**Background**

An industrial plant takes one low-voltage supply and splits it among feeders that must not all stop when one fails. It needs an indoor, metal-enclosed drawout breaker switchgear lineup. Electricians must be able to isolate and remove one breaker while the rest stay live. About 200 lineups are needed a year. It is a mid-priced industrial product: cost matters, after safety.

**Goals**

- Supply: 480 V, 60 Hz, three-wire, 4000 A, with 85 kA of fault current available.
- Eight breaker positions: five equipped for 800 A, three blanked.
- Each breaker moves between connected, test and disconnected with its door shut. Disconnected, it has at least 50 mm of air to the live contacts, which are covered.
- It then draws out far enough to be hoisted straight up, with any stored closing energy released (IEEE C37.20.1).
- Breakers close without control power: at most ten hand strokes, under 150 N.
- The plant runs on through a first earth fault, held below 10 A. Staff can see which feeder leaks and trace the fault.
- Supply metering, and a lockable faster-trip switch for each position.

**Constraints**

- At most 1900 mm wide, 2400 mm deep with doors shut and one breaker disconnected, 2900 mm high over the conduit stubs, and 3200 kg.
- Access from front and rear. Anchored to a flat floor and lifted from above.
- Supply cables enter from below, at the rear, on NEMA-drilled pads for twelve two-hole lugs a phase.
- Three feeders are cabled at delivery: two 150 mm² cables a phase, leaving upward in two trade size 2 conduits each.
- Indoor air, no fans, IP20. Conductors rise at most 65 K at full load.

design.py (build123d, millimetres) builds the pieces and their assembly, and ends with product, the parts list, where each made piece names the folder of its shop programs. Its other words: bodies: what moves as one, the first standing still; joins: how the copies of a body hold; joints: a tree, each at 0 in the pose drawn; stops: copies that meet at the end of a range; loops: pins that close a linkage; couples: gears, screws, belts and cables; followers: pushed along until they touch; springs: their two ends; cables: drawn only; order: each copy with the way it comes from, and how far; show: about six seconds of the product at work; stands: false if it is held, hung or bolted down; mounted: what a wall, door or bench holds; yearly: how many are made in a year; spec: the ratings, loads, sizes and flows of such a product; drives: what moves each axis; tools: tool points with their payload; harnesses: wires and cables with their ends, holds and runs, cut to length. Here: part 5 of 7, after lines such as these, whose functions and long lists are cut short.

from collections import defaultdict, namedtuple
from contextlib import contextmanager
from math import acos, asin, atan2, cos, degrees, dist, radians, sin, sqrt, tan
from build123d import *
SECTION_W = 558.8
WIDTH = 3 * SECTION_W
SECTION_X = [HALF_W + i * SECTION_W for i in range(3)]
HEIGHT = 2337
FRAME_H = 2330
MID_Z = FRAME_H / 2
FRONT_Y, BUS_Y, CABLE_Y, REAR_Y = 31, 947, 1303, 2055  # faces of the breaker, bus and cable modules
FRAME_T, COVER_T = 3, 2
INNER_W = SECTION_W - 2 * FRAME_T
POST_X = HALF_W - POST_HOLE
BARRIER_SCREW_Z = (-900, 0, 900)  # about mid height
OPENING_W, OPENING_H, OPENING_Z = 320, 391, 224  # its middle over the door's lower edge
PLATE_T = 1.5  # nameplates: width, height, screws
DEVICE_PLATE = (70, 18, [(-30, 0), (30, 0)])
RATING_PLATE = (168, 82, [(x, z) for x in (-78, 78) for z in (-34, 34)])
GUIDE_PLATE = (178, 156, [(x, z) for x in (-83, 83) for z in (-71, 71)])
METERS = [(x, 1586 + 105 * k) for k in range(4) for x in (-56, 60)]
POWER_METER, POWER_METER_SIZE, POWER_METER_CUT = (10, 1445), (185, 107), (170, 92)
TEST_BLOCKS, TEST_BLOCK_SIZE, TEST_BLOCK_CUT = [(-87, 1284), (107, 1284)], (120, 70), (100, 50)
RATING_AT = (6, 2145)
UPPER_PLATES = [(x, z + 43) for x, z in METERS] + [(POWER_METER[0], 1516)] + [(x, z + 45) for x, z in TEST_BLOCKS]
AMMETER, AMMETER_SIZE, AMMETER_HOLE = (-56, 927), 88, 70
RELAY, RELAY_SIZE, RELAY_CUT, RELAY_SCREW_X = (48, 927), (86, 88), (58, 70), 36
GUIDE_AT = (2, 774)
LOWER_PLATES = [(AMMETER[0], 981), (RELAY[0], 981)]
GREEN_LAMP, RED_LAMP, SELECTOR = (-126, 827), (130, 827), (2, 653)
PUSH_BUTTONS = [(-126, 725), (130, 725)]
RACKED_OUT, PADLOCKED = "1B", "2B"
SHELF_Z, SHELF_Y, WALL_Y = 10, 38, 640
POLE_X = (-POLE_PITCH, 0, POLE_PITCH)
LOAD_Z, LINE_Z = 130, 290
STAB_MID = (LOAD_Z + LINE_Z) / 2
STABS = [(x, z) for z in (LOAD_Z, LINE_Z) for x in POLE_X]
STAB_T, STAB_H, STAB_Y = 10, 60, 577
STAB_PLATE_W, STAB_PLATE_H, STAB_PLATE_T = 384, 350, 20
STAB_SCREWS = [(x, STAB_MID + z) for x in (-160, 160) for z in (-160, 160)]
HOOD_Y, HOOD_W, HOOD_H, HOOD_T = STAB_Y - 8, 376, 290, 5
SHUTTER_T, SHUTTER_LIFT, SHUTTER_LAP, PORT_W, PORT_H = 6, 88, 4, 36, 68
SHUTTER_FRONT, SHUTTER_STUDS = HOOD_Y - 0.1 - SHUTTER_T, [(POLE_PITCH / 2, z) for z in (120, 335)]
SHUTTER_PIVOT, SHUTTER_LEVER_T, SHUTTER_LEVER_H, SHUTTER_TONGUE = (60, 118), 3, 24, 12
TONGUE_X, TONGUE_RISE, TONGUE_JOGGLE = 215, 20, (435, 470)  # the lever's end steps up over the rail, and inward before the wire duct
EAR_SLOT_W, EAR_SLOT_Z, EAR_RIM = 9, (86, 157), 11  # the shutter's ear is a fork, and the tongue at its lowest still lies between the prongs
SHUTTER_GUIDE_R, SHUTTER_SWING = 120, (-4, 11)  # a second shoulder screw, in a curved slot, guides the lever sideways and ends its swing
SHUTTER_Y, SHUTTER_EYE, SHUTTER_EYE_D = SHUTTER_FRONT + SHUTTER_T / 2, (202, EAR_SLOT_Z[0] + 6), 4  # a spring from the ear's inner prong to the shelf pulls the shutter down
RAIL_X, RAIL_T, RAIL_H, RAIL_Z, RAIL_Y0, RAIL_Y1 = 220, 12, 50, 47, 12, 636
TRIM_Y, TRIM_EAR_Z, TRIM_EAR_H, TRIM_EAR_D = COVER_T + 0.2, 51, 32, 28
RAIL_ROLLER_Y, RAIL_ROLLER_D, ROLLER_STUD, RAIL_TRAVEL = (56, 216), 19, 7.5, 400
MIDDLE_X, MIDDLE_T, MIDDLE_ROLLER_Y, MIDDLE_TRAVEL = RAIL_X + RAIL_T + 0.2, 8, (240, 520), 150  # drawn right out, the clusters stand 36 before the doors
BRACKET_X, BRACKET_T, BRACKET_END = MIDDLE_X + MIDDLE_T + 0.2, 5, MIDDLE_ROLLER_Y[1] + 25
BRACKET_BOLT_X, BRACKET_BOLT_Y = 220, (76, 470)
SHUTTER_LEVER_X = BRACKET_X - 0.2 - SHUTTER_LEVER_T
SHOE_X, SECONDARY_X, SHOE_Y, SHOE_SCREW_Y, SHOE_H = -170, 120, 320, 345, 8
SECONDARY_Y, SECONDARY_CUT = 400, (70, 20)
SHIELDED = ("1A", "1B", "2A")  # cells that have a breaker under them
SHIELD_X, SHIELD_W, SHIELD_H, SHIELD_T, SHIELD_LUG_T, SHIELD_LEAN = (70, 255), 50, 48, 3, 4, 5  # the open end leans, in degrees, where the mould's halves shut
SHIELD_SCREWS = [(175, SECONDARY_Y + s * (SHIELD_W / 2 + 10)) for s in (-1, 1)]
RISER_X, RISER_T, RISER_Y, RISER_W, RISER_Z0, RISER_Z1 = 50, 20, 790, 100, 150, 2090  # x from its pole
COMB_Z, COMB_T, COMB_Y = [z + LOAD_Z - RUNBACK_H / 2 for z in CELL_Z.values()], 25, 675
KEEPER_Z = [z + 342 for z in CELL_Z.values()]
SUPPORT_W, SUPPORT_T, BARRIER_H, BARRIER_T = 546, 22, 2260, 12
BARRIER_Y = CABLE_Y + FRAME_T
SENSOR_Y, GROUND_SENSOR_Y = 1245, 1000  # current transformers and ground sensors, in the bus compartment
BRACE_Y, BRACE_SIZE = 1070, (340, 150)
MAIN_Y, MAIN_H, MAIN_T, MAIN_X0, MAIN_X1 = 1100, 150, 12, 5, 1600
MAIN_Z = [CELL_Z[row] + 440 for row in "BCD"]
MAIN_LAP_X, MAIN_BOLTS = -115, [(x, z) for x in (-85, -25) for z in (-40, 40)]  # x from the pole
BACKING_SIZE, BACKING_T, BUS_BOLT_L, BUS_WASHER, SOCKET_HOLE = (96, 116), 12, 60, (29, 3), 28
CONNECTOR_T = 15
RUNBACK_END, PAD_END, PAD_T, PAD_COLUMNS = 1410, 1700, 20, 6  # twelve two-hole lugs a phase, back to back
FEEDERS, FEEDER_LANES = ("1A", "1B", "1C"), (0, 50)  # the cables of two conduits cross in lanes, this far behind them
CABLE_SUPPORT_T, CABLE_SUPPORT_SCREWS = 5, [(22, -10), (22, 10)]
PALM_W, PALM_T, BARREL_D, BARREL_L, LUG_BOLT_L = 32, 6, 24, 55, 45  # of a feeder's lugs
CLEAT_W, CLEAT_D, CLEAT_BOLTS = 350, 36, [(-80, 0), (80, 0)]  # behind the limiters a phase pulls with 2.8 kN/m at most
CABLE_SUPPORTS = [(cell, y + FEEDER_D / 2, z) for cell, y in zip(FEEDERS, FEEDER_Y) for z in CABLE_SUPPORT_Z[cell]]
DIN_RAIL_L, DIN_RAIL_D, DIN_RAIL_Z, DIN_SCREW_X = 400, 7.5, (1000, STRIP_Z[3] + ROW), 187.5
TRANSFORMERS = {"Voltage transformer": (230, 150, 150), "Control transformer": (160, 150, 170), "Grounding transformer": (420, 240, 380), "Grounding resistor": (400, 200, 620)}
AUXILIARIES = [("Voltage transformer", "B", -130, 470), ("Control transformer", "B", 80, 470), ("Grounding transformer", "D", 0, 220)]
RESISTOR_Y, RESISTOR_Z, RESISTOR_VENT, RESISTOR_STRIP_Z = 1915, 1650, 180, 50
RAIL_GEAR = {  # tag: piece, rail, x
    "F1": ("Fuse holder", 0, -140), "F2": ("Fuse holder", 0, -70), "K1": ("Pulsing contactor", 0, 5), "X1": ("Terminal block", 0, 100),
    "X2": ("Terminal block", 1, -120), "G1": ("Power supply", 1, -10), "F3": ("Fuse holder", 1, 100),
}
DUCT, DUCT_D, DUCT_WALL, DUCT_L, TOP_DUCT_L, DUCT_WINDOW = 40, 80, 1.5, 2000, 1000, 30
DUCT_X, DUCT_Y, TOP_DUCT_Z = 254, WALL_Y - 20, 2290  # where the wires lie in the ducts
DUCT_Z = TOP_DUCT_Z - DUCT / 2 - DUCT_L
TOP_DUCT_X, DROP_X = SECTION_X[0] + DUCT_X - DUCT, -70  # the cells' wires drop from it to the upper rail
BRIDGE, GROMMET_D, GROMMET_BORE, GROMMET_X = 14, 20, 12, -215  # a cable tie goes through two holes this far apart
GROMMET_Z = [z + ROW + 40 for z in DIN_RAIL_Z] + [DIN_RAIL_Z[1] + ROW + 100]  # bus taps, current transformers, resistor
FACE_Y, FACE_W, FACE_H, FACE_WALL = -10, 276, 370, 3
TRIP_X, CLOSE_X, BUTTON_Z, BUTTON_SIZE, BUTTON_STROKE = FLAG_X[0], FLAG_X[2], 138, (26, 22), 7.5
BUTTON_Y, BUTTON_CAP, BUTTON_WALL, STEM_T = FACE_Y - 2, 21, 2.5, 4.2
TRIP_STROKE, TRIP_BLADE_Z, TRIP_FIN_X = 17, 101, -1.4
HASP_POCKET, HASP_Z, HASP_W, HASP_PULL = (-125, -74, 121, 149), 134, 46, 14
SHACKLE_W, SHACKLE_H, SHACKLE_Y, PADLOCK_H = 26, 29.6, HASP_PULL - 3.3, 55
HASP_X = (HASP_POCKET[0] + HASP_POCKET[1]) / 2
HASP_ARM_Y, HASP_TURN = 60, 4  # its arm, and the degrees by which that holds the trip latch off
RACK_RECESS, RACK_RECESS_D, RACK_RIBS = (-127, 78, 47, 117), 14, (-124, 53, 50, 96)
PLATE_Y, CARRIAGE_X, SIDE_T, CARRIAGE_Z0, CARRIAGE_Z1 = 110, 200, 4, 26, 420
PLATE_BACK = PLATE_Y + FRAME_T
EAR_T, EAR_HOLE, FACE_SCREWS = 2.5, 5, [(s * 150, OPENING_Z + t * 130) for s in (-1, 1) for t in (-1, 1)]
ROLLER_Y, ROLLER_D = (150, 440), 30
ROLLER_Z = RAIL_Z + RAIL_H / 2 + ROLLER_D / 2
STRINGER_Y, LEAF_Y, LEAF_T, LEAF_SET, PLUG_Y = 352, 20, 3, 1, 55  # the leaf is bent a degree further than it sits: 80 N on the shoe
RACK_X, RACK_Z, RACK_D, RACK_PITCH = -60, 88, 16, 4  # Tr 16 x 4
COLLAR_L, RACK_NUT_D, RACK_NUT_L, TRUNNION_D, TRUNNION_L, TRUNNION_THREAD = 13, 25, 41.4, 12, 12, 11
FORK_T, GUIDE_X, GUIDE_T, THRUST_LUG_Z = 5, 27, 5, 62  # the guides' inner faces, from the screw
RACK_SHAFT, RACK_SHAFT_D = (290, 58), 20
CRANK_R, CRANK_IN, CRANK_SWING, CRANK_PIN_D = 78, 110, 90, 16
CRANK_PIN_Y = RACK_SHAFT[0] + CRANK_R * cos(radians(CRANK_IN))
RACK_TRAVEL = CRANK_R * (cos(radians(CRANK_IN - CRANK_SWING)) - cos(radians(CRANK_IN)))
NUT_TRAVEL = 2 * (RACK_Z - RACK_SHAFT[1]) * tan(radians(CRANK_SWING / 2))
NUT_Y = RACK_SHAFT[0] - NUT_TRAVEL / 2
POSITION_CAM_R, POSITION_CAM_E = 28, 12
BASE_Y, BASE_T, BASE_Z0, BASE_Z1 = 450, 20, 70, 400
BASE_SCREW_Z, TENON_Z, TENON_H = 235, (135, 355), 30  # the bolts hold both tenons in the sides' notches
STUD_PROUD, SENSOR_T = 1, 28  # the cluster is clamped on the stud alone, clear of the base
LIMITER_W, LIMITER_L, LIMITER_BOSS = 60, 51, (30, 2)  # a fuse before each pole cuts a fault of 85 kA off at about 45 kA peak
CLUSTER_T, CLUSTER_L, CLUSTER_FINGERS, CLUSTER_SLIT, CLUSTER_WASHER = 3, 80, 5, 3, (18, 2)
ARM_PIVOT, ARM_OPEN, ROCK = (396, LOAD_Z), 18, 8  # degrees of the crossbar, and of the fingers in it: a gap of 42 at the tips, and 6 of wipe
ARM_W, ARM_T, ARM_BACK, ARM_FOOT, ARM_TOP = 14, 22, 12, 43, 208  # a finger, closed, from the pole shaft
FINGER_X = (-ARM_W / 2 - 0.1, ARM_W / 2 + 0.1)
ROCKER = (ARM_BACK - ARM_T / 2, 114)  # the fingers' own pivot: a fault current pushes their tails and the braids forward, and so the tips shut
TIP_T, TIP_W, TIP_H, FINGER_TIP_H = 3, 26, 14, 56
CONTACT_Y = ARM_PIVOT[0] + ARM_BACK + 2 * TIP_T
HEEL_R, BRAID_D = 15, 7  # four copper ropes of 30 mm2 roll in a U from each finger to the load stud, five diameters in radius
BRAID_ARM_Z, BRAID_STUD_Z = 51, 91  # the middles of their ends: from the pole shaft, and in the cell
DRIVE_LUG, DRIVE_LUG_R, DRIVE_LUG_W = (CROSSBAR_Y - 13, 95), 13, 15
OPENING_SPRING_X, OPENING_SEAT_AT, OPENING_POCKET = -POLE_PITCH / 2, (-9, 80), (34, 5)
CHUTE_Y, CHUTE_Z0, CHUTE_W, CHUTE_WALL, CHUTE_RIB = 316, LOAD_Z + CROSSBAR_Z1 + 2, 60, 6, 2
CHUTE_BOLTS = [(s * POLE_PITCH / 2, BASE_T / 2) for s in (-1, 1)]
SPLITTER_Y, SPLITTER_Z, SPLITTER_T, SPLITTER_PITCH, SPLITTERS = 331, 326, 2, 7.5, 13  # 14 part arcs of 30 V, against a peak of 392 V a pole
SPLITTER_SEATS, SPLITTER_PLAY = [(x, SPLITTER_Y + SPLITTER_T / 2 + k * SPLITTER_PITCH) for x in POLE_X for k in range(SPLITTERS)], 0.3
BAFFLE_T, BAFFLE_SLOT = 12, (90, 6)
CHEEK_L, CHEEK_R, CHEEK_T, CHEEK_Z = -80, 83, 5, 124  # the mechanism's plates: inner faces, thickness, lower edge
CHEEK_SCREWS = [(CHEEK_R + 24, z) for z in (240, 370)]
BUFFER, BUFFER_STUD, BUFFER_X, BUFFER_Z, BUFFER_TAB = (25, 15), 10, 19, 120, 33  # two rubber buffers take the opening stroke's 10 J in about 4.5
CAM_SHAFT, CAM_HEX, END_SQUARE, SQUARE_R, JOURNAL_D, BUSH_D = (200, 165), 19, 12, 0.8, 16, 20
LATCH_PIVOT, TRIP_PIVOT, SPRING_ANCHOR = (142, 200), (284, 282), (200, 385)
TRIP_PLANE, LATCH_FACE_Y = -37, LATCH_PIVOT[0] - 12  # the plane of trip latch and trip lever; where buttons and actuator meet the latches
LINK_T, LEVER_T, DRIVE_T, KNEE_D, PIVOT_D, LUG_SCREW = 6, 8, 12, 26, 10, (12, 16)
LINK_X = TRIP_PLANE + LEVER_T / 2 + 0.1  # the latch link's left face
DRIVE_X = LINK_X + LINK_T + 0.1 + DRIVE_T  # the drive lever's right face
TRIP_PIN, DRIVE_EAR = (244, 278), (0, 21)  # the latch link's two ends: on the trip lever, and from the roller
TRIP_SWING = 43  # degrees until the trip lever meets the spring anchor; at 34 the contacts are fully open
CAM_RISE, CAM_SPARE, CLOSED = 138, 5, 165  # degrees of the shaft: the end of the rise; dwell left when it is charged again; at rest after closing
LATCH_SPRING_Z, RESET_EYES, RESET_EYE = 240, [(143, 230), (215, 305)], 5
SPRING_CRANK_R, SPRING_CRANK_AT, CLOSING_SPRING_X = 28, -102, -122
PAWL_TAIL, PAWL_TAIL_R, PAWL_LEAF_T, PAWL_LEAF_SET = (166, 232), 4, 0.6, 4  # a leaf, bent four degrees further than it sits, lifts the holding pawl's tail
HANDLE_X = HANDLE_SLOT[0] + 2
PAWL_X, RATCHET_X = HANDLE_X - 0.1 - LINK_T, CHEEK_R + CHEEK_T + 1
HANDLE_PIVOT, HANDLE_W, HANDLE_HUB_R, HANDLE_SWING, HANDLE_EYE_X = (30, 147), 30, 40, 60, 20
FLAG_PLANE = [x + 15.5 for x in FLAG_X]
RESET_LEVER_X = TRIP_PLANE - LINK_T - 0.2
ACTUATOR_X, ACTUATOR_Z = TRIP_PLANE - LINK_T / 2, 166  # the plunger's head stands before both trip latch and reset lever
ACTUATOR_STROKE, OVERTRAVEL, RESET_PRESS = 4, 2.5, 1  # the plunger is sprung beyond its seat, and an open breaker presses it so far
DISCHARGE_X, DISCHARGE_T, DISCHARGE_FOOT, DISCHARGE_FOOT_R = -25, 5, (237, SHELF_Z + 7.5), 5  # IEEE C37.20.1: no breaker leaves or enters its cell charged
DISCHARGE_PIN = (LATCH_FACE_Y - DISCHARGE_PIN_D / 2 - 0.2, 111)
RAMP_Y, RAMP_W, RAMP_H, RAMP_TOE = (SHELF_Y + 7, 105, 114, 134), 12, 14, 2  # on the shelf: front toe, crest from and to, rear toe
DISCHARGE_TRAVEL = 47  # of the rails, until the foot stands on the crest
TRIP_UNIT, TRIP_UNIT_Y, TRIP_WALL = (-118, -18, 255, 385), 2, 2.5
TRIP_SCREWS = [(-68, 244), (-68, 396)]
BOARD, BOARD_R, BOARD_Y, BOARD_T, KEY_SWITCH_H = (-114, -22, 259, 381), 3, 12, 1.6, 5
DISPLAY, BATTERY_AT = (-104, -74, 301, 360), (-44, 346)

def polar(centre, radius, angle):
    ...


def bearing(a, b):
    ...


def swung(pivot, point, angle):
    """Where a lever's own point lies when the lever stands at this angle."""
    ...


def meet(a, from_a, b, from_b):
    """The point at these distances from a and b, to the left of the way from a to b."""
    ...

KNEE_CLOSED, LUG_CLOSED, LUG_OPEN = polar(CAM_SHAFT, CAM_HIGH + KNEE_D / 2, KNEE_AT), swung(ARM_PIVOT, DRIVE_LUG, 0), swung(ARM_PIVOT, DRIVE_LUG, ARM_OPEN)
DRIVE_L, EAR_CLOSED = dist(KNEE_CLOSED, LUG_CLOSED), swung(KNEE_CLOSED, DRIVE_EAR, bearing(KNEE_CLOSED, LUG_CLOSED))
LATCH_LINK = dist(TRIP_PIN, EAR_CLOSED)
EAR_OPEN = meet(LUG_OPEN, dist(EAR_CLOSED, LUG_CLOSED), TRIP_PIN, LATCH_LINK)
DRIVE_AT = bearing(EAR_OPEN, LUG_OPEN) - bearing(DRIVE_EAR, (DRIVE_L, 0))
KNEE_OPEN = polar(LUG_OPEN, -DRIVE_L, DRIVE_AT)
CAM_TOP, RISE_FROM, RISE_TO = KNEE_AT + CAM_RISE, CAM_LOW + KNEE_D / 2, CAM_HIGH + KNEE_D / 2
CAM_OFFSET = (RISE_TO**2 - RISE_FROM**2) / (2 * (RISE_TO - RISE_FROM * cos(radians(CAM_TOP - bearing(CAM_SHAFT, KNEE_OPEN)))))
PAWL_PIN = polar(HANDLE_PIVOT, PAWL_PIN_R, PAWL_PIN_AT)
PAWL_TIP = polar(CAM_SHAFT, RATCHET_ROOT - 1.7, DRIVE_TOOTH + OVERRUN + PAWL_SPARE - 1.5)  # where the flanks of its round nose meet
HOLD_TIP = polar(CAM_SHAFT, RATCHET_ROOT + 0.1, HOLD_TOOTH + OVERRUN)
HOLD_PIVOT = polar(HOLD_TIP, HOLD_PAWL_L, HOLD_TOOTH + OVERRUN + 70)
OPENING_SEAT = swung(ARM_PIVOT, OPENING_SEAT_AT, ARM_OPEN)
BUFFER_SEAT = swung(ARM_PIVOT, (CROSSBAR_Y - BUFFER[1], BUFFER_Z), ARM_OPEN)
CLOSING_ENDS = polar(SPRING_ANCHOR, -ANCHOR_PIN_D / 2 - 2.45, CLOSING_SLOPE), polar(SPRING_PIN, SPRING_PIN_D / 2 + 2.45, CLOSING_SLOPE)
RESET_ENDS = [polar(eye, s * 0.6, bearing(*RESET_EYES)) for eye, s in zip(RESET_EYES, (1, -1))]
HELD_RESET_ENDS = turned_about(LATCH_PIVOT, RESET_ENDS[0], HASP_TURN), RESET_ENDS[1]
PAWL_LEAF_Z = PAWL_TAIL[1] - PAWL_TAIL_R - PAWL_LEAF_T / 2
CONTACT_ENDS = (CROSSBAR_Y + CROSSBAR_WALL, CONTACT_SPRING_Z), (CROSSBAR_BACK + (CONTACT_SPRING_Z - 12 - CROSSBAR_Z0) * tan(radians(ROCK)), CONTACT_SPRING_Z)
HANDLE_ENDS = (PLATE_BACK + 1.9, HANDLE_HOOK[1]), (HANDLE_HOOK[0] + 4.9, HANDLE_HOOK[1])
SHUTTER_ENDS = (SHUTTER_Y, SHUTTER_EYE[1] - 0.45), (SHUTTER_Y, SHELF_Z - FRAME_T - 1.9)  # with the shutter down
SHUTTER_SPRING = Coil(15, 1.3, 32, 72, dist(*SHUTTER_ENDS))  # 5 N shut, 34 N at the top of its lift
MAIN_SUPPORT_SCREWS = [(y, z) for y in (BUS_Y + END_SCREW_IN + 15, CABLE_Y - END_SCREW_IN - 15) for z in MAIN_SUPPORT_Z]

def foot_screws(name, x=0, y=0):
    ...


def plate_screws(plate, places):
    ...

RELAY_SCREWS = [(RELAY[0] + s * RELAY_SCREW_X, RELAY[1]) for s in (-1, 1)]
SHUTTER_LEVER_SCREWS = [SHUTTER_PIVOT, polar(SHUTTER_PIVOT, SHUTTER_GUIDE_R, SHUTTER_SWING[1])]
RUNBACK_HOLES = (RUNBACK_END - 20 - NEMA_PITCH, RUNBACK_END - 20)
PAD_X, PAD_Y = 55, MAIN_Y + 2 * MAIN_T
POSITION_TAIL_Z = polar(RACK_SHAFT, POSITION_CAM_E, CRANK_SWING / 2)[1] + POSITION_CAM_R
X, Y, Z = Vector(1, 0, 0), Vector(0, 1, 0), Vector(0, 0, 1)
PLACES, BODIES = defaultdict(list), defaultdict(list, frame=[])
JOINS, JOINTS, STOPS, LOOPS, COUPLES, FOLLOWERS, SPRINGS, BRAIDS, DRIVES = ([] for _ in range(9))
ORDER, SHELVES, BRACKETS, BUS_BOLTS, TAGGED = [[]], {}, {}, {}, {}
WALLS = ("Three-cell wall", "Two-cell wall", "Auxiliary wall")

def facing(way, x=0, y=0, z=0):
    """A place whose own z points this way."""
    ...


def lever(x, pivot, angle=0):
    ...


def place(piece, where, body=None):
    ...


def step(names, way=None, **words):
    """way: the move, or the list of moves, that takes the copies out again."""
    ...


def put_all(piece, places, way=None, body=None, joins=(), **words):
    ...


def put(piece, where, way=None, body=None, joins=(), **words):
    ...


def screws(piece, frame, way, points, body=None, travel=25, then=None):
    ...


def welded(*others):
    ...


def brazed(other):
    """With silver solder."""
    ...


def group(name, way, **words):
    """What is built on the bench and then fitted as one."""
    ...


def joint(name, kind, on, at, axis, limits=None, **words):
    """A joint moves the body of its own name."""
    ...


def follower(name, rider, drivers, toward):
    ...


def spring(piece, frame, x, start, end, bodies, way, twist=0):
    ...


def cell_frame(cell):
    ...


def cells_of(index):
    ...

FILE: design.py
def build_bus():
    for index in (0, 1):
        at = Pos(SECTION_X[index], 0, 0)
        for z in COMB_Z:
            put("Riser comb", at * Pos(0, COMB_Y, z), Z * (HEIGHT + 20 - z))
            for s in (-1, 1):
                put("Bolt M8x30", at * facing(Y, s * POST_X, BUS_Y + FRAME_T, z), [Y * 35, -X * s * 60, Y * 1200])
        for pole, main_z in zip(POLE_X, MAIN_Z):
            with group(f"riser {index + 1} {pole}", Y * 1600):
                riser = put("Riser", at * Pos(pole + RISER_X, RISER_Y, RISER_Z0))
                put("Riser connector", at * Pos(pole, MAIN_Y, main_z), -X * 20, joins=brazed(riser))
                put_all("Line stab", [cell * Pos(pole, STAB_Y, LINE_Z) for cell in cells_of(index)], -X * 20, joins=brazed(riser))
        for z in KEEPER_Z:
            put("Riser keeper", at * Pos(0, BUS_Y + FRAME_T, z), [Y * 300, Z * (HEIGHT + 20 - z)])
            for s in (-1, 1):
                put("Bolt M8x30", at * facing(-Y, s * POST_X, BUS_Y - FRAME_T, z), [-Y * 35, -Z * 40, -X * s * 60, Y * 1300])
        for cell in cells_of(index):
            put("Stab plate", cell * Pos(0, WALL_Y, 0), -Y * 650)
            put("Stab hood", cell * Pos(0, HOOD_Y, 0), -Y * 650)
            screws("Bolt M6x35", cell, -Y, [(x, WALL_Y - STAB_PLATE_T - HOOD_T, z) for x, z in STAB_SCREWS], travel=650)
            with group(f"runbacks {len(PLACES['Runback brace']) + 1}", Y * 1600):
                brace = put("Runback brace", cell * Pos(0, BRACE_Y, LOAD_Z))
                bars = put_all("Runback", [cell * Pos(x, STAB_Y, LOAD_Z) for x in POLE_X], -Y * 420, joins=[(brace, "glue")])
                put("Ground sensor", cell * Pos(0, GROUND_SENSOR_Y, LOAD_Z), -Y * 520, joins=[(bars[1], "clamp")])
    for index in range(3):
        at = Pos(index * SECTION_W + FRAME_T, 0, MID_Z)
        put("Main bus support", at * Pos(0, BUS_Y, 0), [X * 8, Y * 30, Z * 2000])
        screws("Bolt M6x25", at, X, [(SUPPORT_T, *p) for p in MAIN_SUPPORT_SCREWS])
    for y in (MAIN_Y, MAIN_Y + MAIN_T):
        put_all("Main bar", [Pos(MAIN_X0, y, z) for z in MAIN_Z], -X * WIDTH)
    for pole, z in zip(POLE_X, MAIN_Z):
        pad = put("Incoming pad", Pos(SECTION_X[2] + pole, PAD_Y, z), [Y * 10, -Z * 250, Y * 1000])
        put("Current transformer", Pos(SECTION_X[2] + pole + PAD_X, SENSOR_Y, z), [Y * 490, -Z * 250, Y * 400], joins=[(pad, "clamp")])
        for x, (before, behind) in zip(SECTION_X, ((CONNECTOR_T, 0), (CONNECTOR_T, 0), (0, PAD_T))):
            at = Pos(x + pole, 0, z)
            put("Backing plate", at * Pos(0, MAIN_Y - before, 0), [-Y * 10, -Z * 140, Y * 80])
            BUS_BOLTS[x, z] = screws("Bus bolt", at, Y, [(u, PAD_Y + behind, v) for u, v in MAIN_BOLTS], travel=BUS_BOLT_L)
    for x, piece in zip(SECTION_X, ("Feeder barrier", "Feeder barrier", "Incoming barrier")):
        at = Pos(x, BARRIER_Y, MID_Z)
        put(piece, at, [Y * (420 if piece == "Incoming barrier" else 160), Z * HEIGHT])
        for s in (-1, 1):
            screws("Bolt M6x25", at, Y, [(s * POST_X, BARRIER_T, z) for z in BARRIER_SCREW_Z], travel=30, then=Y * 800 - X * s * 60)
    at = Pos(SECTION_X[2], RESISTOR_Y, RESISTOR_Z)
    put("Grounding resistor", at, [Z * 5, Y * 300])
    screws("Bolt M6x16", at, Z, [(*p, FRAME_T) for p in foot_screws("Grounding resistor")])


def build_cable_supports():
    for _, y, z in CABLE_SUPPORTS:
        at = Pos(SECTION_X[0], y, z)
        put("Cable support", at, Z * (HEIGHT + 30 - z))
        for s in (-1, 1):
            screws("Screw M6x8", at, X * s, [(s * (CABLE_SUPPORT_T - INNER_W / 2), *p) for p in CABLE_SUPPORT_SCREWS], travel=40, then=Y * 600)


def build_feeder_terminals():
    for cell in FEEDERS:
        at = cell_frame(cell) * Pos(0, 0, LOAD_Z)
        for s in (-1, 1):
            TAGGED[cell, s] = put_all("Cable lug", [at * facing(X * s, x + s * STAB_T / 2, RUNBACK_END) for x in POLE_X], Y * 750)
        for s, piece in ((-1, "Lug bolt"), (1, "Nut M12")):
            screws(piece, at, X * s, [(x + s * (STAB_T / 2 + PALM_T), y, 0) for x in POLE_X for y in RUNBACK_HOLES], travel=65, then=Y * 750)
    for cell, y, z in CABLE_SUPPORTS:
        at = Pos(SECTION_X[0], y, z)
        TAGGED[cell, z] = put("Cable cleat", at, [-Y * 20, -Z * 48, Y * 650])
        screws("Bolt M8x30", at, Y, [(x, CABLE_SUPPORT_T, v) for x, v in CLEAT_BOLTS], travel=60)


def build_wire_ways():
    """The ducts are stuck on with their foam tape."""
    for x, wall in zip(SECTION_X, WALLS):
        put("Wire duct", Pos(x + DUCT_X, WALL_Y, DUCT_Z), Z * FRAME_H, joins=[(wall + "-1", "glue")])
    put("Top duct", Plane((TOP_DUCT_X + TOP_DUCT_L, WALL_Y, TOP_DUCT_Z), Z, -X).location, -X * WIDTH, joins=[(wall + "-1", "glue") for wall in WALLS])
    put_all("Grommet", [facing(-Y, SECTION_X[2] + GROMMET_X, WALL_Y, z) for z in GROMMET_Z], -Y * 700, joins=[("Auxiliary wall-1", "snap")])


def build_auxiliaries():
    for name, row, x, y in AUXILIARIES:
        at = cell_frame("3" + row) * Pos(x, y, SHELF_Z)
        put(name, at, [Z * 15, -Y * 700])
        TAGGED[name + " foot"] = screws("Bolt M6x16", at, Z, [(*p, FRAME_T) for p in foot_screws(name)], travel=TRANSFORMERS[name][2] + 50, then=-Y * 700)[1]
    for index, z in enumerate(DIN_RAIL_Z):
        at = Pos(SECTION_X[2], WALL_Y, z)
        with group(f"control rail {index + 1}", -Y * 700):
            rail = put("DIN rail", at)
            for tag, (name, on, x) in RAIL_GEAR.items():
                if on == index:
                    TAGGED[tag] = put(name, at * Pos(x, -DIN_RAIL_D, 0), X * 400, joins=[(rail, "clamp")])
        screws("Screw M4x8", at, -Y, [(s * DIN_SCREW_X, -1, 0) for s in (-1, 1)])


def build_carriage(cell, at, out):
    """The welded frame with its racking gear; out is 1 for a breaker that stands disconnected."""
    car = f"rack {cell}"

    def stroke(length):
        return sorted((-out * length, (1 - out) * length))

    joint(car, "slide", f"rails {cell}", at * Pos(0, 280, ROLLER_Z), -Y, stroke(RACK_TRAVEL))
    screw = joint(f"racking screw {cell}", "hinge", car, at * Pos(RACK_X, PLATE_Y, RACK_Z), -Y)
    nut = joint(f"racking nut {cell}", "slide", car, at * Pos(RACK_X, NUT_Y + out * NUT_TRAVEL, RACK_Z), Y, stroke(NUT_TRAVEL))
    shaft = joint(f"racking shaft {cell}", "hinge", car, at * lever(0, RACK_SHAFT), -X, stroke(CRANK_SWING))
    turn, crank_x = -out * CRANK_SWING, CARRIAGE_X + SIDE_T + 0.3
    fork = 90 + CRANK_SWING / 2 + turn
    slot = Vector(0, *polar((0, 0), 1, fork))
    plate = put("Carriage front", at * Pos(0, PLATE_Y, 0), body=car)
    put("Handle bracket", at * lever(HANDLE_X - 7, HANDLE_PIVOT), -Y * 50, car, welded(plate))
    left = put("Carriage side", at * Pos(-CARRIAGE_X - SIDE_T / 2, 0, 0), -X * 30, car, welded(plate))
    stringer = put("Carriage stringer", at * Pos(0, STRINGER_Y, 0), X * 30, car, welded(left))
    with group(shaft, X * 30):
        bar = put("Racking shaft", at * facing(X, 0, *RACK_SHAFT), body=shaft)
        lobe = put("Racking fork", at * lever(RACK_X, RACK_SHAFT, fork), -X * 200, shaft, welded(bar))
        guides = [put("Racking guide", at * Pos(RACK_X + s * (GUIDE_X + GUIDE_T / 2), 0, 0), X * s * 260, car, welded(plate, stringer)) for s in (-1, 1)]
        position_cam = put("Position cam", at * lever(FLAG_PLANE[2], RACK_SHAFT, CRANK_SWING / 2 + turn), X * 200, shaft, welded(bar))
    put("Carriage side", at * Pos(CARRIAGE_X + SIDE_T / 2, 0, 0), X * 30, car, welded(plate, stringer))
    for s in (-1, 1):
        crank = put("Racking crank", at * lever(s * crank_x, RACK_SHAFT, CRANK_IN + turn) * facing(X * s), X * s * 30, shaft, welded(bar))
    crank_pin = at * lever(RAIL_X + RAIL_T / 2, polar(RACK_SHAFT, CRANK_R, CRANK_IN + turn))
    LOOPS.append({"type": "slot", "between": [f"rails {cell}", shaft], "at": crank_pin.position, "axis": X, "along": Z})
    nut_at = at * Pos(RACK_X, NUT_Y + out * NUT_TRAVEL, RACK_Z)
    cheek_l = put("Left cheek", at * Pos(CHEEK_L, 0, 0), Z * 360, car, welded(plate, guides[1]))
    block = put("Racking nut", nut_at * Rot(0, 90, 0), [Z * 12, -Y * (40 + out * NUT_TRAVEL), -Z * 120], nut)
    for s in (-1, 1):
        screws("Trunnion screw", nut_at, X * s, [(s * RACK_NUT_L / 2, 0, 0)], nut, 30)
    spindle = place("Racking screw", at * facing(Y, RACK_X, PLATE_Y, RACK_Z), screw)
    put("Racking collar", at * facing(Y, RACK_X, PLATE_BACK + 0.1, RACK_Z), -Z * 100, screw, [(spindle, "clamp")])
    step([spindle], -Y * 260)
    COUPLES.append({"follows": screw, "drive": nut, "ratio": 360 / RACK_PITCH, "between": [spindle, block]})
    LOOPS.append({"type": "slot", "between": [shaft, nut], "at": nut_at.position, "axis": X, "along": slot})
    for s in (-1, 1):
        screws("Carriage roller", at, X * s, [(s * (CARRIAGE_X + SIDE_T), y, ROLLER_Z) for y in ROLLER_Y], car)
    under = at * Pos(0, STRINGER_Y, CARRIAGE_Z0)
    put("Ground leaf", under * Pos(SHOE_X, LEAF_Y, 0), -Z * 20, car, brazed(stringer))
    put("Secondary plug", under * facing(-Z, SECONDARY_X, PLUG_Y), -Z * 30, car, [(stringer, "snap")])
    return {"left cheek": cheek_l, "position cam": position_cam, "fork": lobe, "crank": crank}


def position_flag_angle(out):
    """The flag's tail lies on the racking shaft's cam."""
    centre = polar(RACK_SHAFT, POSITION_CAM_E, CRANK_SWING * (0.5 - out))
    return bearing(LATCH_PIVOT, centre) + degrees(asin((LATCH_PIVOT[1] - POSITION_TAIL_Z + POSITION_CAM_R) / dist(LATCH_PIVOT, centre)))


def unlocked(cell):
    """A padlocked breaker's slide is pushed in before it can be closed."""
    return {f"padlock slide {cell}": -HASP_PULL} if cell == PADLOCKED else {}


def closed(cell):
    return {**unlocked(cell), f"close button {cell}": BUTTON_STROKE, f"trip lever {cell}": 0, f"crossbar {cell}": ARM_OPEN}


def cam_angle(stroke):
    """Degrees of the shaft at which the cam's rise has driven the roller, and with it the crossbar, through this stroke."""
    lug = swung(ARM_PIVOT, DRIVE_LUG, ARM_OPEN - stroke)
    ear = meet(lug, dist(EAR_CLOSED, LUG_CLOSED), TRIP_PIN, LATCH_LINK)
    knee = polar(lug, -DRIVE_L, bearing(ear, lug) - bearing(DRIVE_EAR, (DRIVE_L, 0)))
    return CAM_TOP - bearing(CAM_SHAFT, meet(CAM_SHAFT, CAM_OFFSET, knee, RISE_TO - CAM_OFFSET))


def discharging(cell):
    """On the ramp both latches are off: the spring turns the cam, the trip lever flies up, and the contacts stay open."""
    moves = [({f"rails {cell}": DISCHARGE_TRAVEL}, 0.3), ({f"trip lever {cell}": TRIP_SWING, f"crossbar {cell}": 0}, 0.1), ({f"cam shaft {cell}": CLOSED}, 0.2)]
    return [{"move": move, "seconds": seconds} for move, seconds in moves]


def charging(cell):
    """The handle ratchets the shaft on to a full turn; the roller drops off the cam's dwell, and the trip lever latches again."""
    moves = [{f"handle {cell}": HANDLE_SWING, f"cam shaft {cell}": 360, f"trip button {cell}": TRIP_STROKE}, {f"trip lever {cell}": 0, f"crossbar {cell}": 0}, {f"handle {cell}": 0, f"trip button {cell}": 0}]
    return [{"move": move, "seconds": seconds} for move, seconds in zip(moves, (0.7, 0.15, 0.3))]


def closing(cell):
    """The spring turns the cam on into its second turn, and it straightens the toggle while the trip latch holds the trip lever."""
    poses = [(cam_angle(stroke - 0.4), stroke) for stroke in range(3, ARM_OPEN + 1, 3)] + [(CLOSED, ARM_OPEN)]
    return [{"move": {f"cam shaft {cell}": 360 + cam, f"crossbar {cell}": stroke, f"trip lever {cell}": 0}, "seconds": 0.12, "steady": True} for cam, stroke in poses]


def tripping(cell):
    """The hook lets the trip lever fly up, the toggle folds, and the springs open the contacts."""
    moves = [{f"close button {cell}": 0}, {f"trip button {cell}": TRIP_STROKE}] + [{f"trip lever {cell}": swing, f"crossbar {cell}": stroke} for swing, stroke in ((TRIP_SWING / 2, ARM_OPEN - 2), (TRIP_SWING, 0))]
    return [{"move": move, "seconds": 0.25} for move in moves]


def build_mechanism(cell, at, out, parts):
    car, locked = f"rack {cell}", cell == PADLOCKED

    def hinge(name, x, pivot, limits=None, on=car, axis=X, **words):
        return joint(f"{name} {cell}", "hinge", on, at * lever(x, pivot), axis, limits, **words)

    def along(x, pivot):
        return at * facing(X, x, *pivot)

    tripped = {**unlocked(cell), f"trip button {cell}": TRIP_STROKE}
    crossbar = hinge("crossbar", 0, ARM_PIVOT, (0, ARM_OPEN), axis=-X, after={**tripped, f"trip lever {cell}": TRIP_SWING})  # while the toggle is latched, it moves only with the cam
    hinge("contacts", 0, swung(ARM_PIVOT, ROCKER, ARM_OPEN), (0, ROCK), on=crossbar)
    shaft = hinge("cam shaft", 0, CAM_SHAFT, axis=-X, after=closed(cell))
    held = locked * HASP_TURN
    trip_latch = hinge("trip latch", TRIP_PLANE, LATCH_PIVOT, (-held, 11 - held))
    close_latch = hinge("close latch", CLOSE_X, LATCH_PIVOT, (0, 8))
    trip_lever = hinge("trip lever", TRIP_PLANE, TRIP_PIVOT, (0, TRIP_SWING), axis=-X, after={**tripped, crossbar: 0})
    link = hinge("latch link", LINK_X + LINK_T / 2, TRIP_PIN, on=trip_lever)
    drive_lever = hinge("drive lever", LINK_X + LINK_T / 2, EAR_OPEN, on=link)
    LOOPS.append({"between": [drive_lever, crossbar], "at": (at * lever(DRIVE_X + LUG_SCREW[1] / 2, LUG_OPEN)).position, "axis": X})
    discharge = hinge("discharge lever", DISCHARGE_X, LATCH_PIVOT, (0, 8))
    with group(discharge, [Y * 10, X * 8, Z * 450]):
        feeler = put("Discharge lever", at * lever(DISCHARGE_X, LATCH_PIVOT), body=discharge)
        parts["discharge pin"] = put("Discharge pin", along(0, DISCHARGE_PIN), X * 30, discharge, welded(feeler))
    follower(discharge, feeler, [TAGGED["ramp " + cell]], -1)
    hasp = at * Pos(HASP_X, FACE_Y - locked * HASP_PULL, HASP_Z)
    slide = joint(f"padlock slide {cell}", "slide", car, hasp, -Y, (-locked * HASP_PULL, (1 - locked) * HASP_PULL), holds_by="hand")
    parts["slide"] = put("Padlock slide", hasp, -Y * 140, slide)
    rocked = {"at": (at * lever(TRIP_PLANE, LATCH_PIVOT)).position, "axis": X, "angle": 7 - held}
    parts["trip latch"] = put("Trip latch", at * lever(TRIP_PLANE, LATCH_PIVOT, held), [Y * 75, Z * 330], trip_latch, turn=rocked)
    put("Cam shaft bush", along(CHEEK_L, CAM_SHAFT), [X * 20, Y * 400], car, [(parts["left cheek"], "press")])
    with group(shaft, [X * 22, Y * 450]):
        bar = put("Cam shaft", along(CHEEK_L, CAM_SHAFT), body=shaft)
        cam = put("Closing cam", at * lever(DRIVE_X + 0.6 + DRIVE_T / 2, CAM_SHAFT), -X * 100, shaft, welded(bar))
        disc = put("Stop disc", at * lever(FLAG_PLANE[1], CAM_SHAFT), X * 120, shaft, welded(bar))
    lean, shifted = position_flag_angle(out), dict.fromkeys((bar, cam, disc), X * 8)  # the shaft slides until the right cheek is on
    flags = [
        put("Contact flag", at * lever(FLAG_PLANE[0], LATCH_PIVOT), [Z * 28, -Y * 280], hinge("contact flag", FLAG_PLANE[0], LATCH_PIVOT, (0, 11))),
        put("Charge flag", at * lever(FLAG_PLANE[1], LATCH_PIVOT), [-Y * 46, Z * 20, -Y * 200], hinge("charge flag", FLAG_PLANE[1], LATCH_PIVOT, (-9, 0)), aside=shifted),
        put("Position flag", at * lever(FLAG_PLANE[2], LATCH_PIVOT, lean), [Z * 6, -Y * 240], hinge("position flag", FLAG_PLANE[2], LATCH_PIVOT, (position_flag_angle(1) - lean, -lean))),
    ]
    parts["reset lever"] = put("Reset lever", at * lever(RESET_LEVER_X, LATCH_PIVOT), [Y * 10, Z * 330], hinge("reset lever", RESET_LEVER_X, LATCH_PIVOT, (0, 10)))
    with group(trip_lever, [X * 8, Z * 20, Y * 500], aside=shifted):
        pin = put("Lever shaft", along(CHEEK_L, TRIP_PIVOT), body=trip_lever)
        cradle = put("Trip lever", at * lever(TRIP_PLANE, TRIP_PIVOT), -X * 60, trip_lever, [(pin, "press")])
        put("Latch link", at * lever(LINK_X + LINK_T / 2, TRIP_PIN, bearing(TRIP_PIN, EAR_OPEN)), X * 40, link)
        screws("Pivot screw", at, X, [(TRIP_PLANE + LEVER_T / 2, *TRIP_PIN)], trip_lever)
        put("Drive lever", at * lever(DRIVE_X, KNEE_OPEN, DRIVE_AT), X * 40, drive_lever)
        screws("Pivot screw", at, -X, [(DRIVE_X - DRIVE_T, *EAR_OPEN)], drive_lever)
        put("Drive roller", along(DRIVE_X, KNEE_OPEN), X * 20, drive_lever)
    parts["close latch"] = put("Close latch", at * lever(CLOSE_X, LATCH_PIVOT), [Y * 9, Z * 330], close_latch)
    put("Latch pin", along(CHEEK_L, LATCH_PIVOT), X * 300, car)
    anchor = put("Spring anchor", along(CHEEK_L, SPRING_ANCHOR), [X * 70, Z * 80], car)
    with group(f"right cheek {cell}", [X * 20, Y * 40, Z * 330]):
        cheek_r = put("Right cheek", at * Pos(CHEEK_R, 0, 0), body=car)
        put("Cam shaft bush", at * facing(-X, CHEEK_R, *CAM_SHAFT), -X * 20, car, [(cheek_r, "press")])
    leaf = put("Pawl spring", at * Pos(CHEEK_SCREWS[0][0], PLATE_BACK + CHEEK_T, 0), [X * 5, Y * 450], car)
    screws("Screw M6x10", at, Y, [(x, PLATE_BACK + CHEEK_T + under, z) for (x, z), under in zip(CHEEK_SCREWS, (PAWL_LEAF_T, 0))], car)
    rearward = Vector(0, *polar((0, 0), 1, ARM_OPEN))
    parts["buffer"], _ = screws("Opening buffer", at, rearward, [(x, *BUFFER_SEAT) for x in (CHEEK_L + BUFFER_X, CHEEK_R - BUFFER_X)], car)
    wheel = put("Ratchet wheel", at * lever(RATCHET_X, CAM_SHAFT), [X * 15, Y * 450], shaft)
    pawl_x = CHEEK_R + CHEEK_T
    holding = put("Holding pawl", at * lever(pawl_x + 0.1, HOLD_PIVOT, bearing(HOLD_PIVOT, HOLD_TIP)), [X * 20, Y * 450], hinge("holding pawl", pawl_x + 3, HOLD_PIVOT, (-3, 10)))
    screws("Pivot screw", at, X, [(pawl_x, *HOLD_PIVOT)], car, then=Y * 450)
    ends = [(at * Pos(*p)).position for p in ((CHEEK_SCREWS[0][0], PLATE_BACK + CHEEK_T, CHEEK_SCREWS[0][1] + 8), (pawl_x + 3, PAWL_TAIL[0], PAWL_LEAF_Z))]
    SPRINGS.append({"copy": leaf, "from": [car, ends[0]], "to": [f"holding pawl {cell}", ends[1]]})
    crank = put("Spring crank", at * lever(CHEEK_L - CHEEK_T - 1, CAM_SHAFT, SPRING_CRANK_AT) * facing(-X), [-X * 15, -Z * 200], shaft)
    JOINS.extend([bar, other, "stake"] for other in (wheel, crank))
    spring("Closing spring", at, CLOSING_SPRING_X, *CLOSING_ENDS, (car, shaft), [-X * 40, Y * 400], 90)
    spring("Latch spring", at, CLOSE_X, (PLATE_BACK, LATCH_SPRING_Z), (LATCH_FACE_Y, LATCH_SPRING_Z), (car, close_latch), [X * 20, Z * 220])
    spring("Held reset spring" if locked else "Reset spring", at, TRIP_PLANE, *(HELD_RESET_ENDS if locked else RESET_ENDS), (trip_latch, trip_lever), [-X * 25, Z * 60, Y * 300])
    handle = hinge("handle", HANDLE_X, HANDLE_PIVOT, (0, HANDLE_SWING))
    with group(handle, [X * 4, -Y * 120]):
        put("Charging handle", at * lever(HANDLE_X, HANDLE_PIVOT), body=handle)
        pawl = put("Drive pawl", at * lever(PAWL_X, PAWL_PIN, bearing(PAWL_PIN, PAWL_TIP)), -X * 20, hinge("drive pawl", PAWL_X + 3, PAWL_PIN, (-HANDLE_SWING, 5), on=handle))
        screws("Pivot screw", at, -X, [(HANDLE_X, *PAWL_PIN)], handle)
    screws("Handle screw", at, X, [(HANDLE_X - 7, *HANDLE_PIVOT)], car, 55)
    spring("Handle spring", at, HANDLE_X + HANDLE_EYE_X, *HANDLE_ENDS, (car, handle), X * 100)

    STOPS.append({"joint": trip_lever, "at": TRIP_SWING, "between": [cradle, anchor]})
    follower(f"holding pawl {cell}", holding, [wheel], -1)
    follower(f"drive pawl {cell}", pawl, [wheel], -1)
    follower(f"charge flag {cell}", flags[1], [disc], 1)
    follower(f"position flag {cell}", flags[2], [parts["position cam"]], -1)
    parts["contact flag"] = flags[0]

def braids(finger, pole, finger_x, contacts, car):
    """Two layers of two ropes. They leave the finger's tail forward and turn under the pole shaft; their ends are compacted to the stud's width."""
    for layer in (-BRAID_D / 2, BRAID_D / 2):
        for u in (-BRAID_D / 2, BRAID_D / 2):
            tail = finger * Pos(u, -ARM_T / 2, BRAID_ARM_Z + layer - ROCKER[1])
            _, y, z = (pole.inverse() * tail).position
            low, lean = BRAID_STUD_Z - layer, radians(ARM_OPEN - ROCK)
            radius = (z - low) / (1 + cos(lean))
            bight = pole * Pos(finger_x + u, y - radius * (1 - sin(lean)), low + radius)
            chin = pole * Pos((finger_x + u) / 2, ARM_PIVOT[0] - HEEL_R, low)
            BRAIDS.append({"d": BRAID_D, "finish": "copper", "through": [[contacts, tail.position, -tail.y_axis.direction], [car, bight.position, -Z], [car, chin.position, Y]]})


def build_poles(cell, at, parts):
    car, carrier, contacts = f"rack {cell}", f"crossbar {cell}", f"contacts {cell}"
    arms = at * lever(0, ARM_PIVOT, ARM_OPEN)
    ahead = Vector(0, *polar((0, 0), -1, ARM_OPEN))
    with group(f"poles {cell}", Y * 300):
        base = put("Pole base", at * Pos(0, BASE_Y, 0), body=car)
        for x in POLE_X:
            with group(f"fixed contact {cell} {x}", -Y * 40):
                line = put("Line stud", at * Pos(x, BASE_Y, LINE_Z), body=car)
                fixed = put("Contact tip", at * facing(-Y, x, CONTACT_Y, LINE_Z), -Y * 10, car, brazed(line))
            with group(f"load terminal {cell} {x}", -Y * 120):
                load = put("Load stud", at * Pos(x, BASE_Y - SENSOR_T, LOAD_Z), body=car)
                put("Current sensor", at * Pos(x, BASE_Y, LOAD_Z), Y * 120, car, [(load, "glue")])
            JOINS.extend([stud, base, "glue"] for stud in (line, load))
        with group(f"moving contacts {cell}", -Y * 120):
            crossbar = parts["crossbar"] = put("Crossbar", arms, body=carrier)
            for x in POLE_X:
                spring("Contact spring", arms, x, *CONTACT_ENDS, (carrier, contacts), ahead * -80)
                for u in FINGER_X:
                    finger = arms * lever(x + u, ROCKER, -ROCK)
                    arm = put("Contact arm", finger, ahead * -60, contacts)
                    moving = put("Finger tip", finger * facing(Y, 0, ARM_T / 2, ARM_TOP - FINGER_TIP_H / 2 - ROCKER[1]), Y * 60, contacts, brazed(arm))
                    braids(finger, at * Pos(x, 0, 0), u, contacts, car)
            put("Pole shaft", arms * facing(X, 0, *ROCKER), X * 320, carrier, [(crossbar, "glue")])
        put("Pole shaft", arms * facing(X), X * 320, carrier, [(crossbar, "glue")])
        back = BASE_Y + BASE_T + STUD_PROUD + LIMITER_L
        screws("Current limiter", at, Y, [(x, back - LIMITER_L, LINE_Z) for x in POLE_X], car)
        put_all("Finger cluster", [at * Pos(x, back, z) for x, z in STABS], Y * 20, car)
        for piece, z in (("Cluster screw", LOAD_Z), ("Limiter screw", LINE_Z)):
            screws(piece, at, Y, [(x, back + CLUSTER_T, z) for x in POLE_X], car, 18.3, Z * 50)
    for s in (-1, 1):
        screws("Bolt M8x20", at, X * s, [(s * (CARRIAGE_X + SIDE_T), BASE_Y + BASE_T / 2, BASE_SCREW_Z)], car)
    put("Link screw", at * facing(X, DRIVE_X, *LUG_OPEN), [X * 36, -Y * 40, Z * 270], f"drive lever {cell}")
    STOPS.append({"joint": contacts, "at": 0, "between": [arm, crossbar]})
    STOPS.append({"joint": carrier, "at": 0, "between": [crossbar, parts["buffer"]]})
    follower(contacts, moving, [fixed, line], -1)
    spring("Opening spring", at, OPENING_SPRING_X, (BASE_Y + OPENING_POCKET[1], OPENING_SEAT[1]), OPENING_SEAT, (car, carrier), Z * 260)
    with group(f"arc chute {cell}", Z * 190):
        put("Arc chute", at * Pos(0, BASE_Y, BASE_Z1), body=car)
        put_all("Arc splitter", [at * Pos(x, y, SPLITTER_Z) for x, y in SPLITTER_SEATS], Z * 90, car)
        put("Arc baffle", at * Pos(0, BASE_Y, BASE_Z1 + CHUTE_WALL), Z * 20, car)
    screws("Bolt M6x35", at, Z, [(x, BASE_Y + y, BASE_Z1 + CHUTE_WALL + BAFFLE_T) for x, y in CHUTE_BOLTS], car, 40)


def build_face(cell, at, parts):
    car = f"rack {cell}"
    unit = at * facing(-Y, ACTUATOR_X, PLATE_Y, ACTUATOR_Z)
    actuator = joint(f"actuator {cell}", "slide", car, unit, Y, (0, RESET_PRESS + ACTUATOR_STROKE), after=closed(cell))  # an open breaker holds it reset
    coil, plunger = place("Trip actuator", unit, car), place("Actuator plunger", unit * Pos(0, 0, RESET_PRESS), actuator)
    step([coil, plunger], [-Y * 21, -Z * 10, -Y * 140])
    DRIVES.append({"joint": actuator, "by": [coil, plunger], "rated": 150, "peak": 180, "speed": 400, "brake": False})
    with group(f"trip unit {cell}", -Y * 40):
        unit = at * Pos(0, TRIP_UNIT_Y, 0)
        case = put("Trip unit case", unit, body=car)
        display = put("Trip display", unit, Y * 120, car)
        put("Trip keypad", unit, Y * 120, car)
        battery = put("Battery cap", unit * facing(-Y, BATTERY_AT[0], 0, BATTERY_AT[1]), -Y * 15, car, [(case, "snap")])
        board = put("Trip board", unit * facing(-Y, 0, BOARD_Y + BOARD_T), Y * 110, car, [(display, "solder"), (battery, "solder")])
        JOINS.append([case, board, "stake"])
    screws("Screw M4x8", at, -Y, [(x, PLATE_Y - EAR_T, z) for x, z in TRIP_SCREWS], car)
    locked, buttons = cell == PADLOCKED, {}
    for name, x, stroke, others in (("trip", TRIP_X, TRIP_STROKE, [plunger, parts["slide"], parts["fork"]]), ("close", CLOSE_X, BUTTON_STROKE, [])):
        where = at * Pos(x, BUTTON_Y, BUTTON_Z)
        button = joint(f"{name} button {cell}", "slide", car, where, Y, (0, stroke), holds_by="hand", **({"after": unlocked(cell)} if locked else {}))
        buttons[name] = put(name.title() + " button", where, -Y * 160, button)
        follower(f"{name} latch {cell}", parts[name + " latch"], [buttons[name], parts["discharge pin"], *others], -1)
    follower(f"contact flag {cell}", parts["contact flag"], [parts["crossbar"], buttons["close"]], 1)
    follower(f"reset lever {cell}", parts["reset lever"], [plunger], -1)
    put("Escutcheon", at * Pos(0, FACE_Y, 0), -Y * 150, car)
    screws("Screw M4x8", at, -Y, [(x, PLATE_Y - EAR_T, z) for x, z in FACE_SCREWS], car)
    if locked:
        lock = at * Pos(HASP_X - SHACKLE_W / 2, FACE_Y - HASP_PULL + SHACKLE_Y, RACK_RECESS[2] + PADLOCK_H + 0.07)
        shackle = joint("shackle", "slide", car, lock, Z, (0, 60), loose=True)
        put("Padlock", lock, -Y * 30, joint("padlock", "slide", car, lock, -Y, (0, 60), loose=True, after={shackle: 60}))
        put("Padlock shackle", lock, Z * 60, shackle)


def shutter_pose(out):
    """The lever's angle and the shutter's lift."""
    pin = CRANK_PIN_Y, polar(RACK_SHAFT, CRANK_R, CRANK_IN - out * CRANK_SWING)[1]
    angle = radians(bearing(SHUTTER_PIVOT, pin)) + asin((SHUTTER_LEVER_H + CRANK_PIN_D) / 2 / dist(SHUTTER_PIVOT, pin))
    tongue = SHUTTER_PIVOT[1] + (SHUTTER_FRONT + SHUTTER_T - SHUTTER_PIVOT[0]) * tan(angle) + (TONGUE_RISE + SHUTTER_TONGUE / 2) / cos(angle)
    return degrees(angle), max(0, tongue - EAR_SLOT_Z[1])


LIFTED_SHUTTER_SPRING = SHUTTER_SPRING._replace(fitted=SHUTTER_SPRING.fitted + shutter_pose(0)[1])  # the same, behind a connected breaker


def build_cell(cell):
    at, out = cell_frame(cell), int(cell == RACKED_OUT)
    angle, lift = shutter_pose(out)
    lifter = joint(f"shutter lever {cell}", "hinge", "frame", at * lever(SHUTTER_LEVER_X + SHUTTER_LEVER_T / 2, SHUTTER_PIVOT), X, [limit - angle for limit in SHUTTER_SWING])
    shutter = joint(f"shutter {cell}", "slide", "frame", at * Pos(0, SHUTTER_FRONT, STAB_MID), Z, (-lift, SHUTTER_LIFT - lift))
    curtain = put("Shutter", at * Pos(0, SHUTTER_FRONT + SHUTTER_T, lift), [-Y * 100, Z * 10, -Y * 500], shutter)
    screws("Pivot screw", at, -Y, [(x, HOOD_Y, z) for x, z in SHUTTER_STUDS])
    (eye_y, eye_z), foot = SHUTTER_ENDS
    spring("Shutter spring" if out else "Lifted shutter spring", at, SHUTTER_EYE[0], (eye_y, eye_z + lift), foot, (shutter, "frame"), [-Y * 20, Z * 20, -Y * 600], 90)
    put("Secondary block", at * Pos(SECONDARY_X, SECONDARY_Y, SHELF_Z), [Z * 20, -Y * 450], joins=[(SHELVES[cell], "snap")])
    if cell in SHIELDED:
        under = at * Pos(0, 0, SHELF_Z - FRAME_T)
        put("Gas shield", under, [-Z * 60, -X * 20, -Y * 480])
        screws("Screw M6x8", under, -Z, [(*p, -SHIELD_LUG_T) for p in SHIELD_SCREWS], travel=60, then=-Y * 480)
    first = {f"latch {cell}": 90, f"door {cell}": 110, **({} if out else {f"racking nut {cell}": NUT_TRAVEL})}
    left, right = (f"{hand} middle rail {cell}" for hand in ("left", "right"))
    for middle, s, before in ((left, -1, first), (right, 1, {**first, left: MIDDLE_TRAVEL})):
        joint(middle, "slide", "frame", at * Pos(s * BRACKET_X, MIDDLE_ROLLER_Y[0], RAIL_Z), -Y, (0, MIDDLE_TRAVEL), after=before)
    rails = joint(f"rails {cell}", "slide", left, at * Pos(0, RAIL_ROLLER_Y[1], RAIL_Z), -Y, (0, RAIL_TRAVEL), after=first)
    over_ramp = [Z * RAMP_H, -Y * 650]
    with group(f"cradle {cell}", over_ramp if out else [-Y * RACK_TRAVEL, *over_ramp], **({} if out else {"aside": {curtain: Z * 3}})):
        with group(f"breaker {cell}", None):
            racked = at * Pos(0, -out * RACK_TRAVEL, 0)
            parts = build_carriage(cell, racked, out)
            build_mechanism(cell, racked, out, parts)
            build_poles(cell, racked, parts)
            build_face(cell, racked, parts)
        put("Breaker trim", at * Pos(0, TRIM_Y, OPENING_Z), -Y * 200, rails)
        for piece, middle, s in (("Left rail bracket", left, -1), ("Rail bracket", right, 1)):
            with group(f"{piece.lower()} {cell}", X * s * 50):
                bracket = put(piece, at * Pos(s * BRACKET_X, 0, 0))
                put("Middle rail", at * Pos(s * (MIDDLE_X + MIDDLE_T / 2), 0, 0), X * s * -20, middle)
                outer = screws("Bracket roller", at, X * s, [(s * (MIDDLE_X + MIDDLE_T), y, RAIL_Z) for y in MIDDLE_ROLLER_Y], middle)
                rail = put("Drawout rail", at * Pos(s * (RAIL_X + RAIL_T / 2), 0, 0), X * s * -20, rails)
                rollers = screws("Rail roller", at, X * -s, [(s * MIDDLE_X, y, RAIL_Z) for y in RAIL_ROLLER_Y], middle)
                if s > 0:
                    arm = put("Shutter lever", at * lever(SHUTTER_LEVER_X, SHUTTER_PIVOT, angle), Z * 100, lifter)
                    screws("Lever screw", at, -X, [(BRACKET_X, *p) for p in SHUTTER_LEVER_SCREWS])
            STOPS.extend({"joint": middle, "at": value, "between": [roller, bracket]} for value, roller in zip((0, MIDDLE_TRAVEL), outer))
            if s < 0:
                STOPS.extend({"joint": rails, "at": value, "between": [rail, roller]} for value, roller in zip((0, RAIL_TRAVEL), rollers))
    screws("Bolt M8x10", at, -Z, [(s * BRACKET_BOLT_X, y, SHELF_Z - FRAME_T) for s in (-1, 1) for y in BRACKET_BOLT_Y], travel=65, then=-Y * 520)
    follower(lifter, arm, [parts["crank"]], -1)
    follower(shutter, curtain, [arm], -1)


def nameplates(piece, plate, at, spots, body=None):
    put_all(piece, [at * Pos(x, 0, z) for x, z in spots], -Y * 30, body)
    screws("Screw M3x5", at, -Y, [(x, -PLATE_T, z) for x, z in plate_screws(plate, spots)], body)


def on_door(at, spot):
    return at * facing(-Y, spot[0], 0, spot[1])


def snap_in(pieces, where, sheet, body, travel=60):
    names = [place(piece, where, body) for piece in pieces]
    step(names, -Y * travel)
    JOINS.append([names[0], sheet, "snap"])
    return names


def equip_metering_door(at, sheet, door):
    for spot in METERS:
        JOINS.append([*snap_in(("Ground meter", "Ground meter dial"), on_door(at, spot), sheet, door), "glue"])  # the window is cemented on its case
    snap_in(["Power meter"], on_door(at, POWER_METER), sheet, door, 130)
    for spot in TEST_BLOCKS:
        snap_in(["Test block"], on_door(at, spot), sheet, door)
    nameplates("Device nameplate", DEVICE_PLATE, at, UPPER_PLATES, door)
    nameplates("Rating plate", RATING_PLATE, at, [RATING_AT], door)


def equip_grounding_door(at, sheet, door):
    JOINS.append([*snap_in(("Ammeter", "Ammeter dial"), on_door(at, AMMETER), sheet, door), "glue"])
    put("Ground relay", on_door(at, RELAY), -Y * 120, door)
    screws("Screw M4x8", at, -Y, [(x, -2, z) for x, z in RELAY_SCREWS], door)
    nameplates("Device nameplate", DEVICE_PLATE, at, LOWER_PLATES, door)
    nameplates("Instruction plate", GUIDE_PLATE, at, [GUIDE_AT], door)
    put("Green lamp", on_door(at, GREEN_LAMP), Y * 60, door)
    put("Red lamp", on_door(at, RED_LAMP), Y * 60, door)
    for name, spot in zip(("reset button", "test button"), PUSH_BUTTONS):
        where = on_door(at, spot)
        step([place("Push button body", where, door), place("Push button", where, joint(name, "slide", door, where, Y, (0, 4)))], Y * 60)
    where = on_door(at, SELECTOR)
    switch = put("Selector body", where, Y * 60, door)
    for piece in ("Legend plate", "Pilot ring"):
        put_all(piece, [on_door(at, spot) for spot in [GREEN_LAMP, RED_LAMP, SELECTOR] + PUSH_BUTTONS], -Y * 50, door)
    put("Selector knob", where, -Y * 30, joint("selector", "hinge", door, where, Y, (0, 90), holds_by=[switch, "Selector knob-1"]))
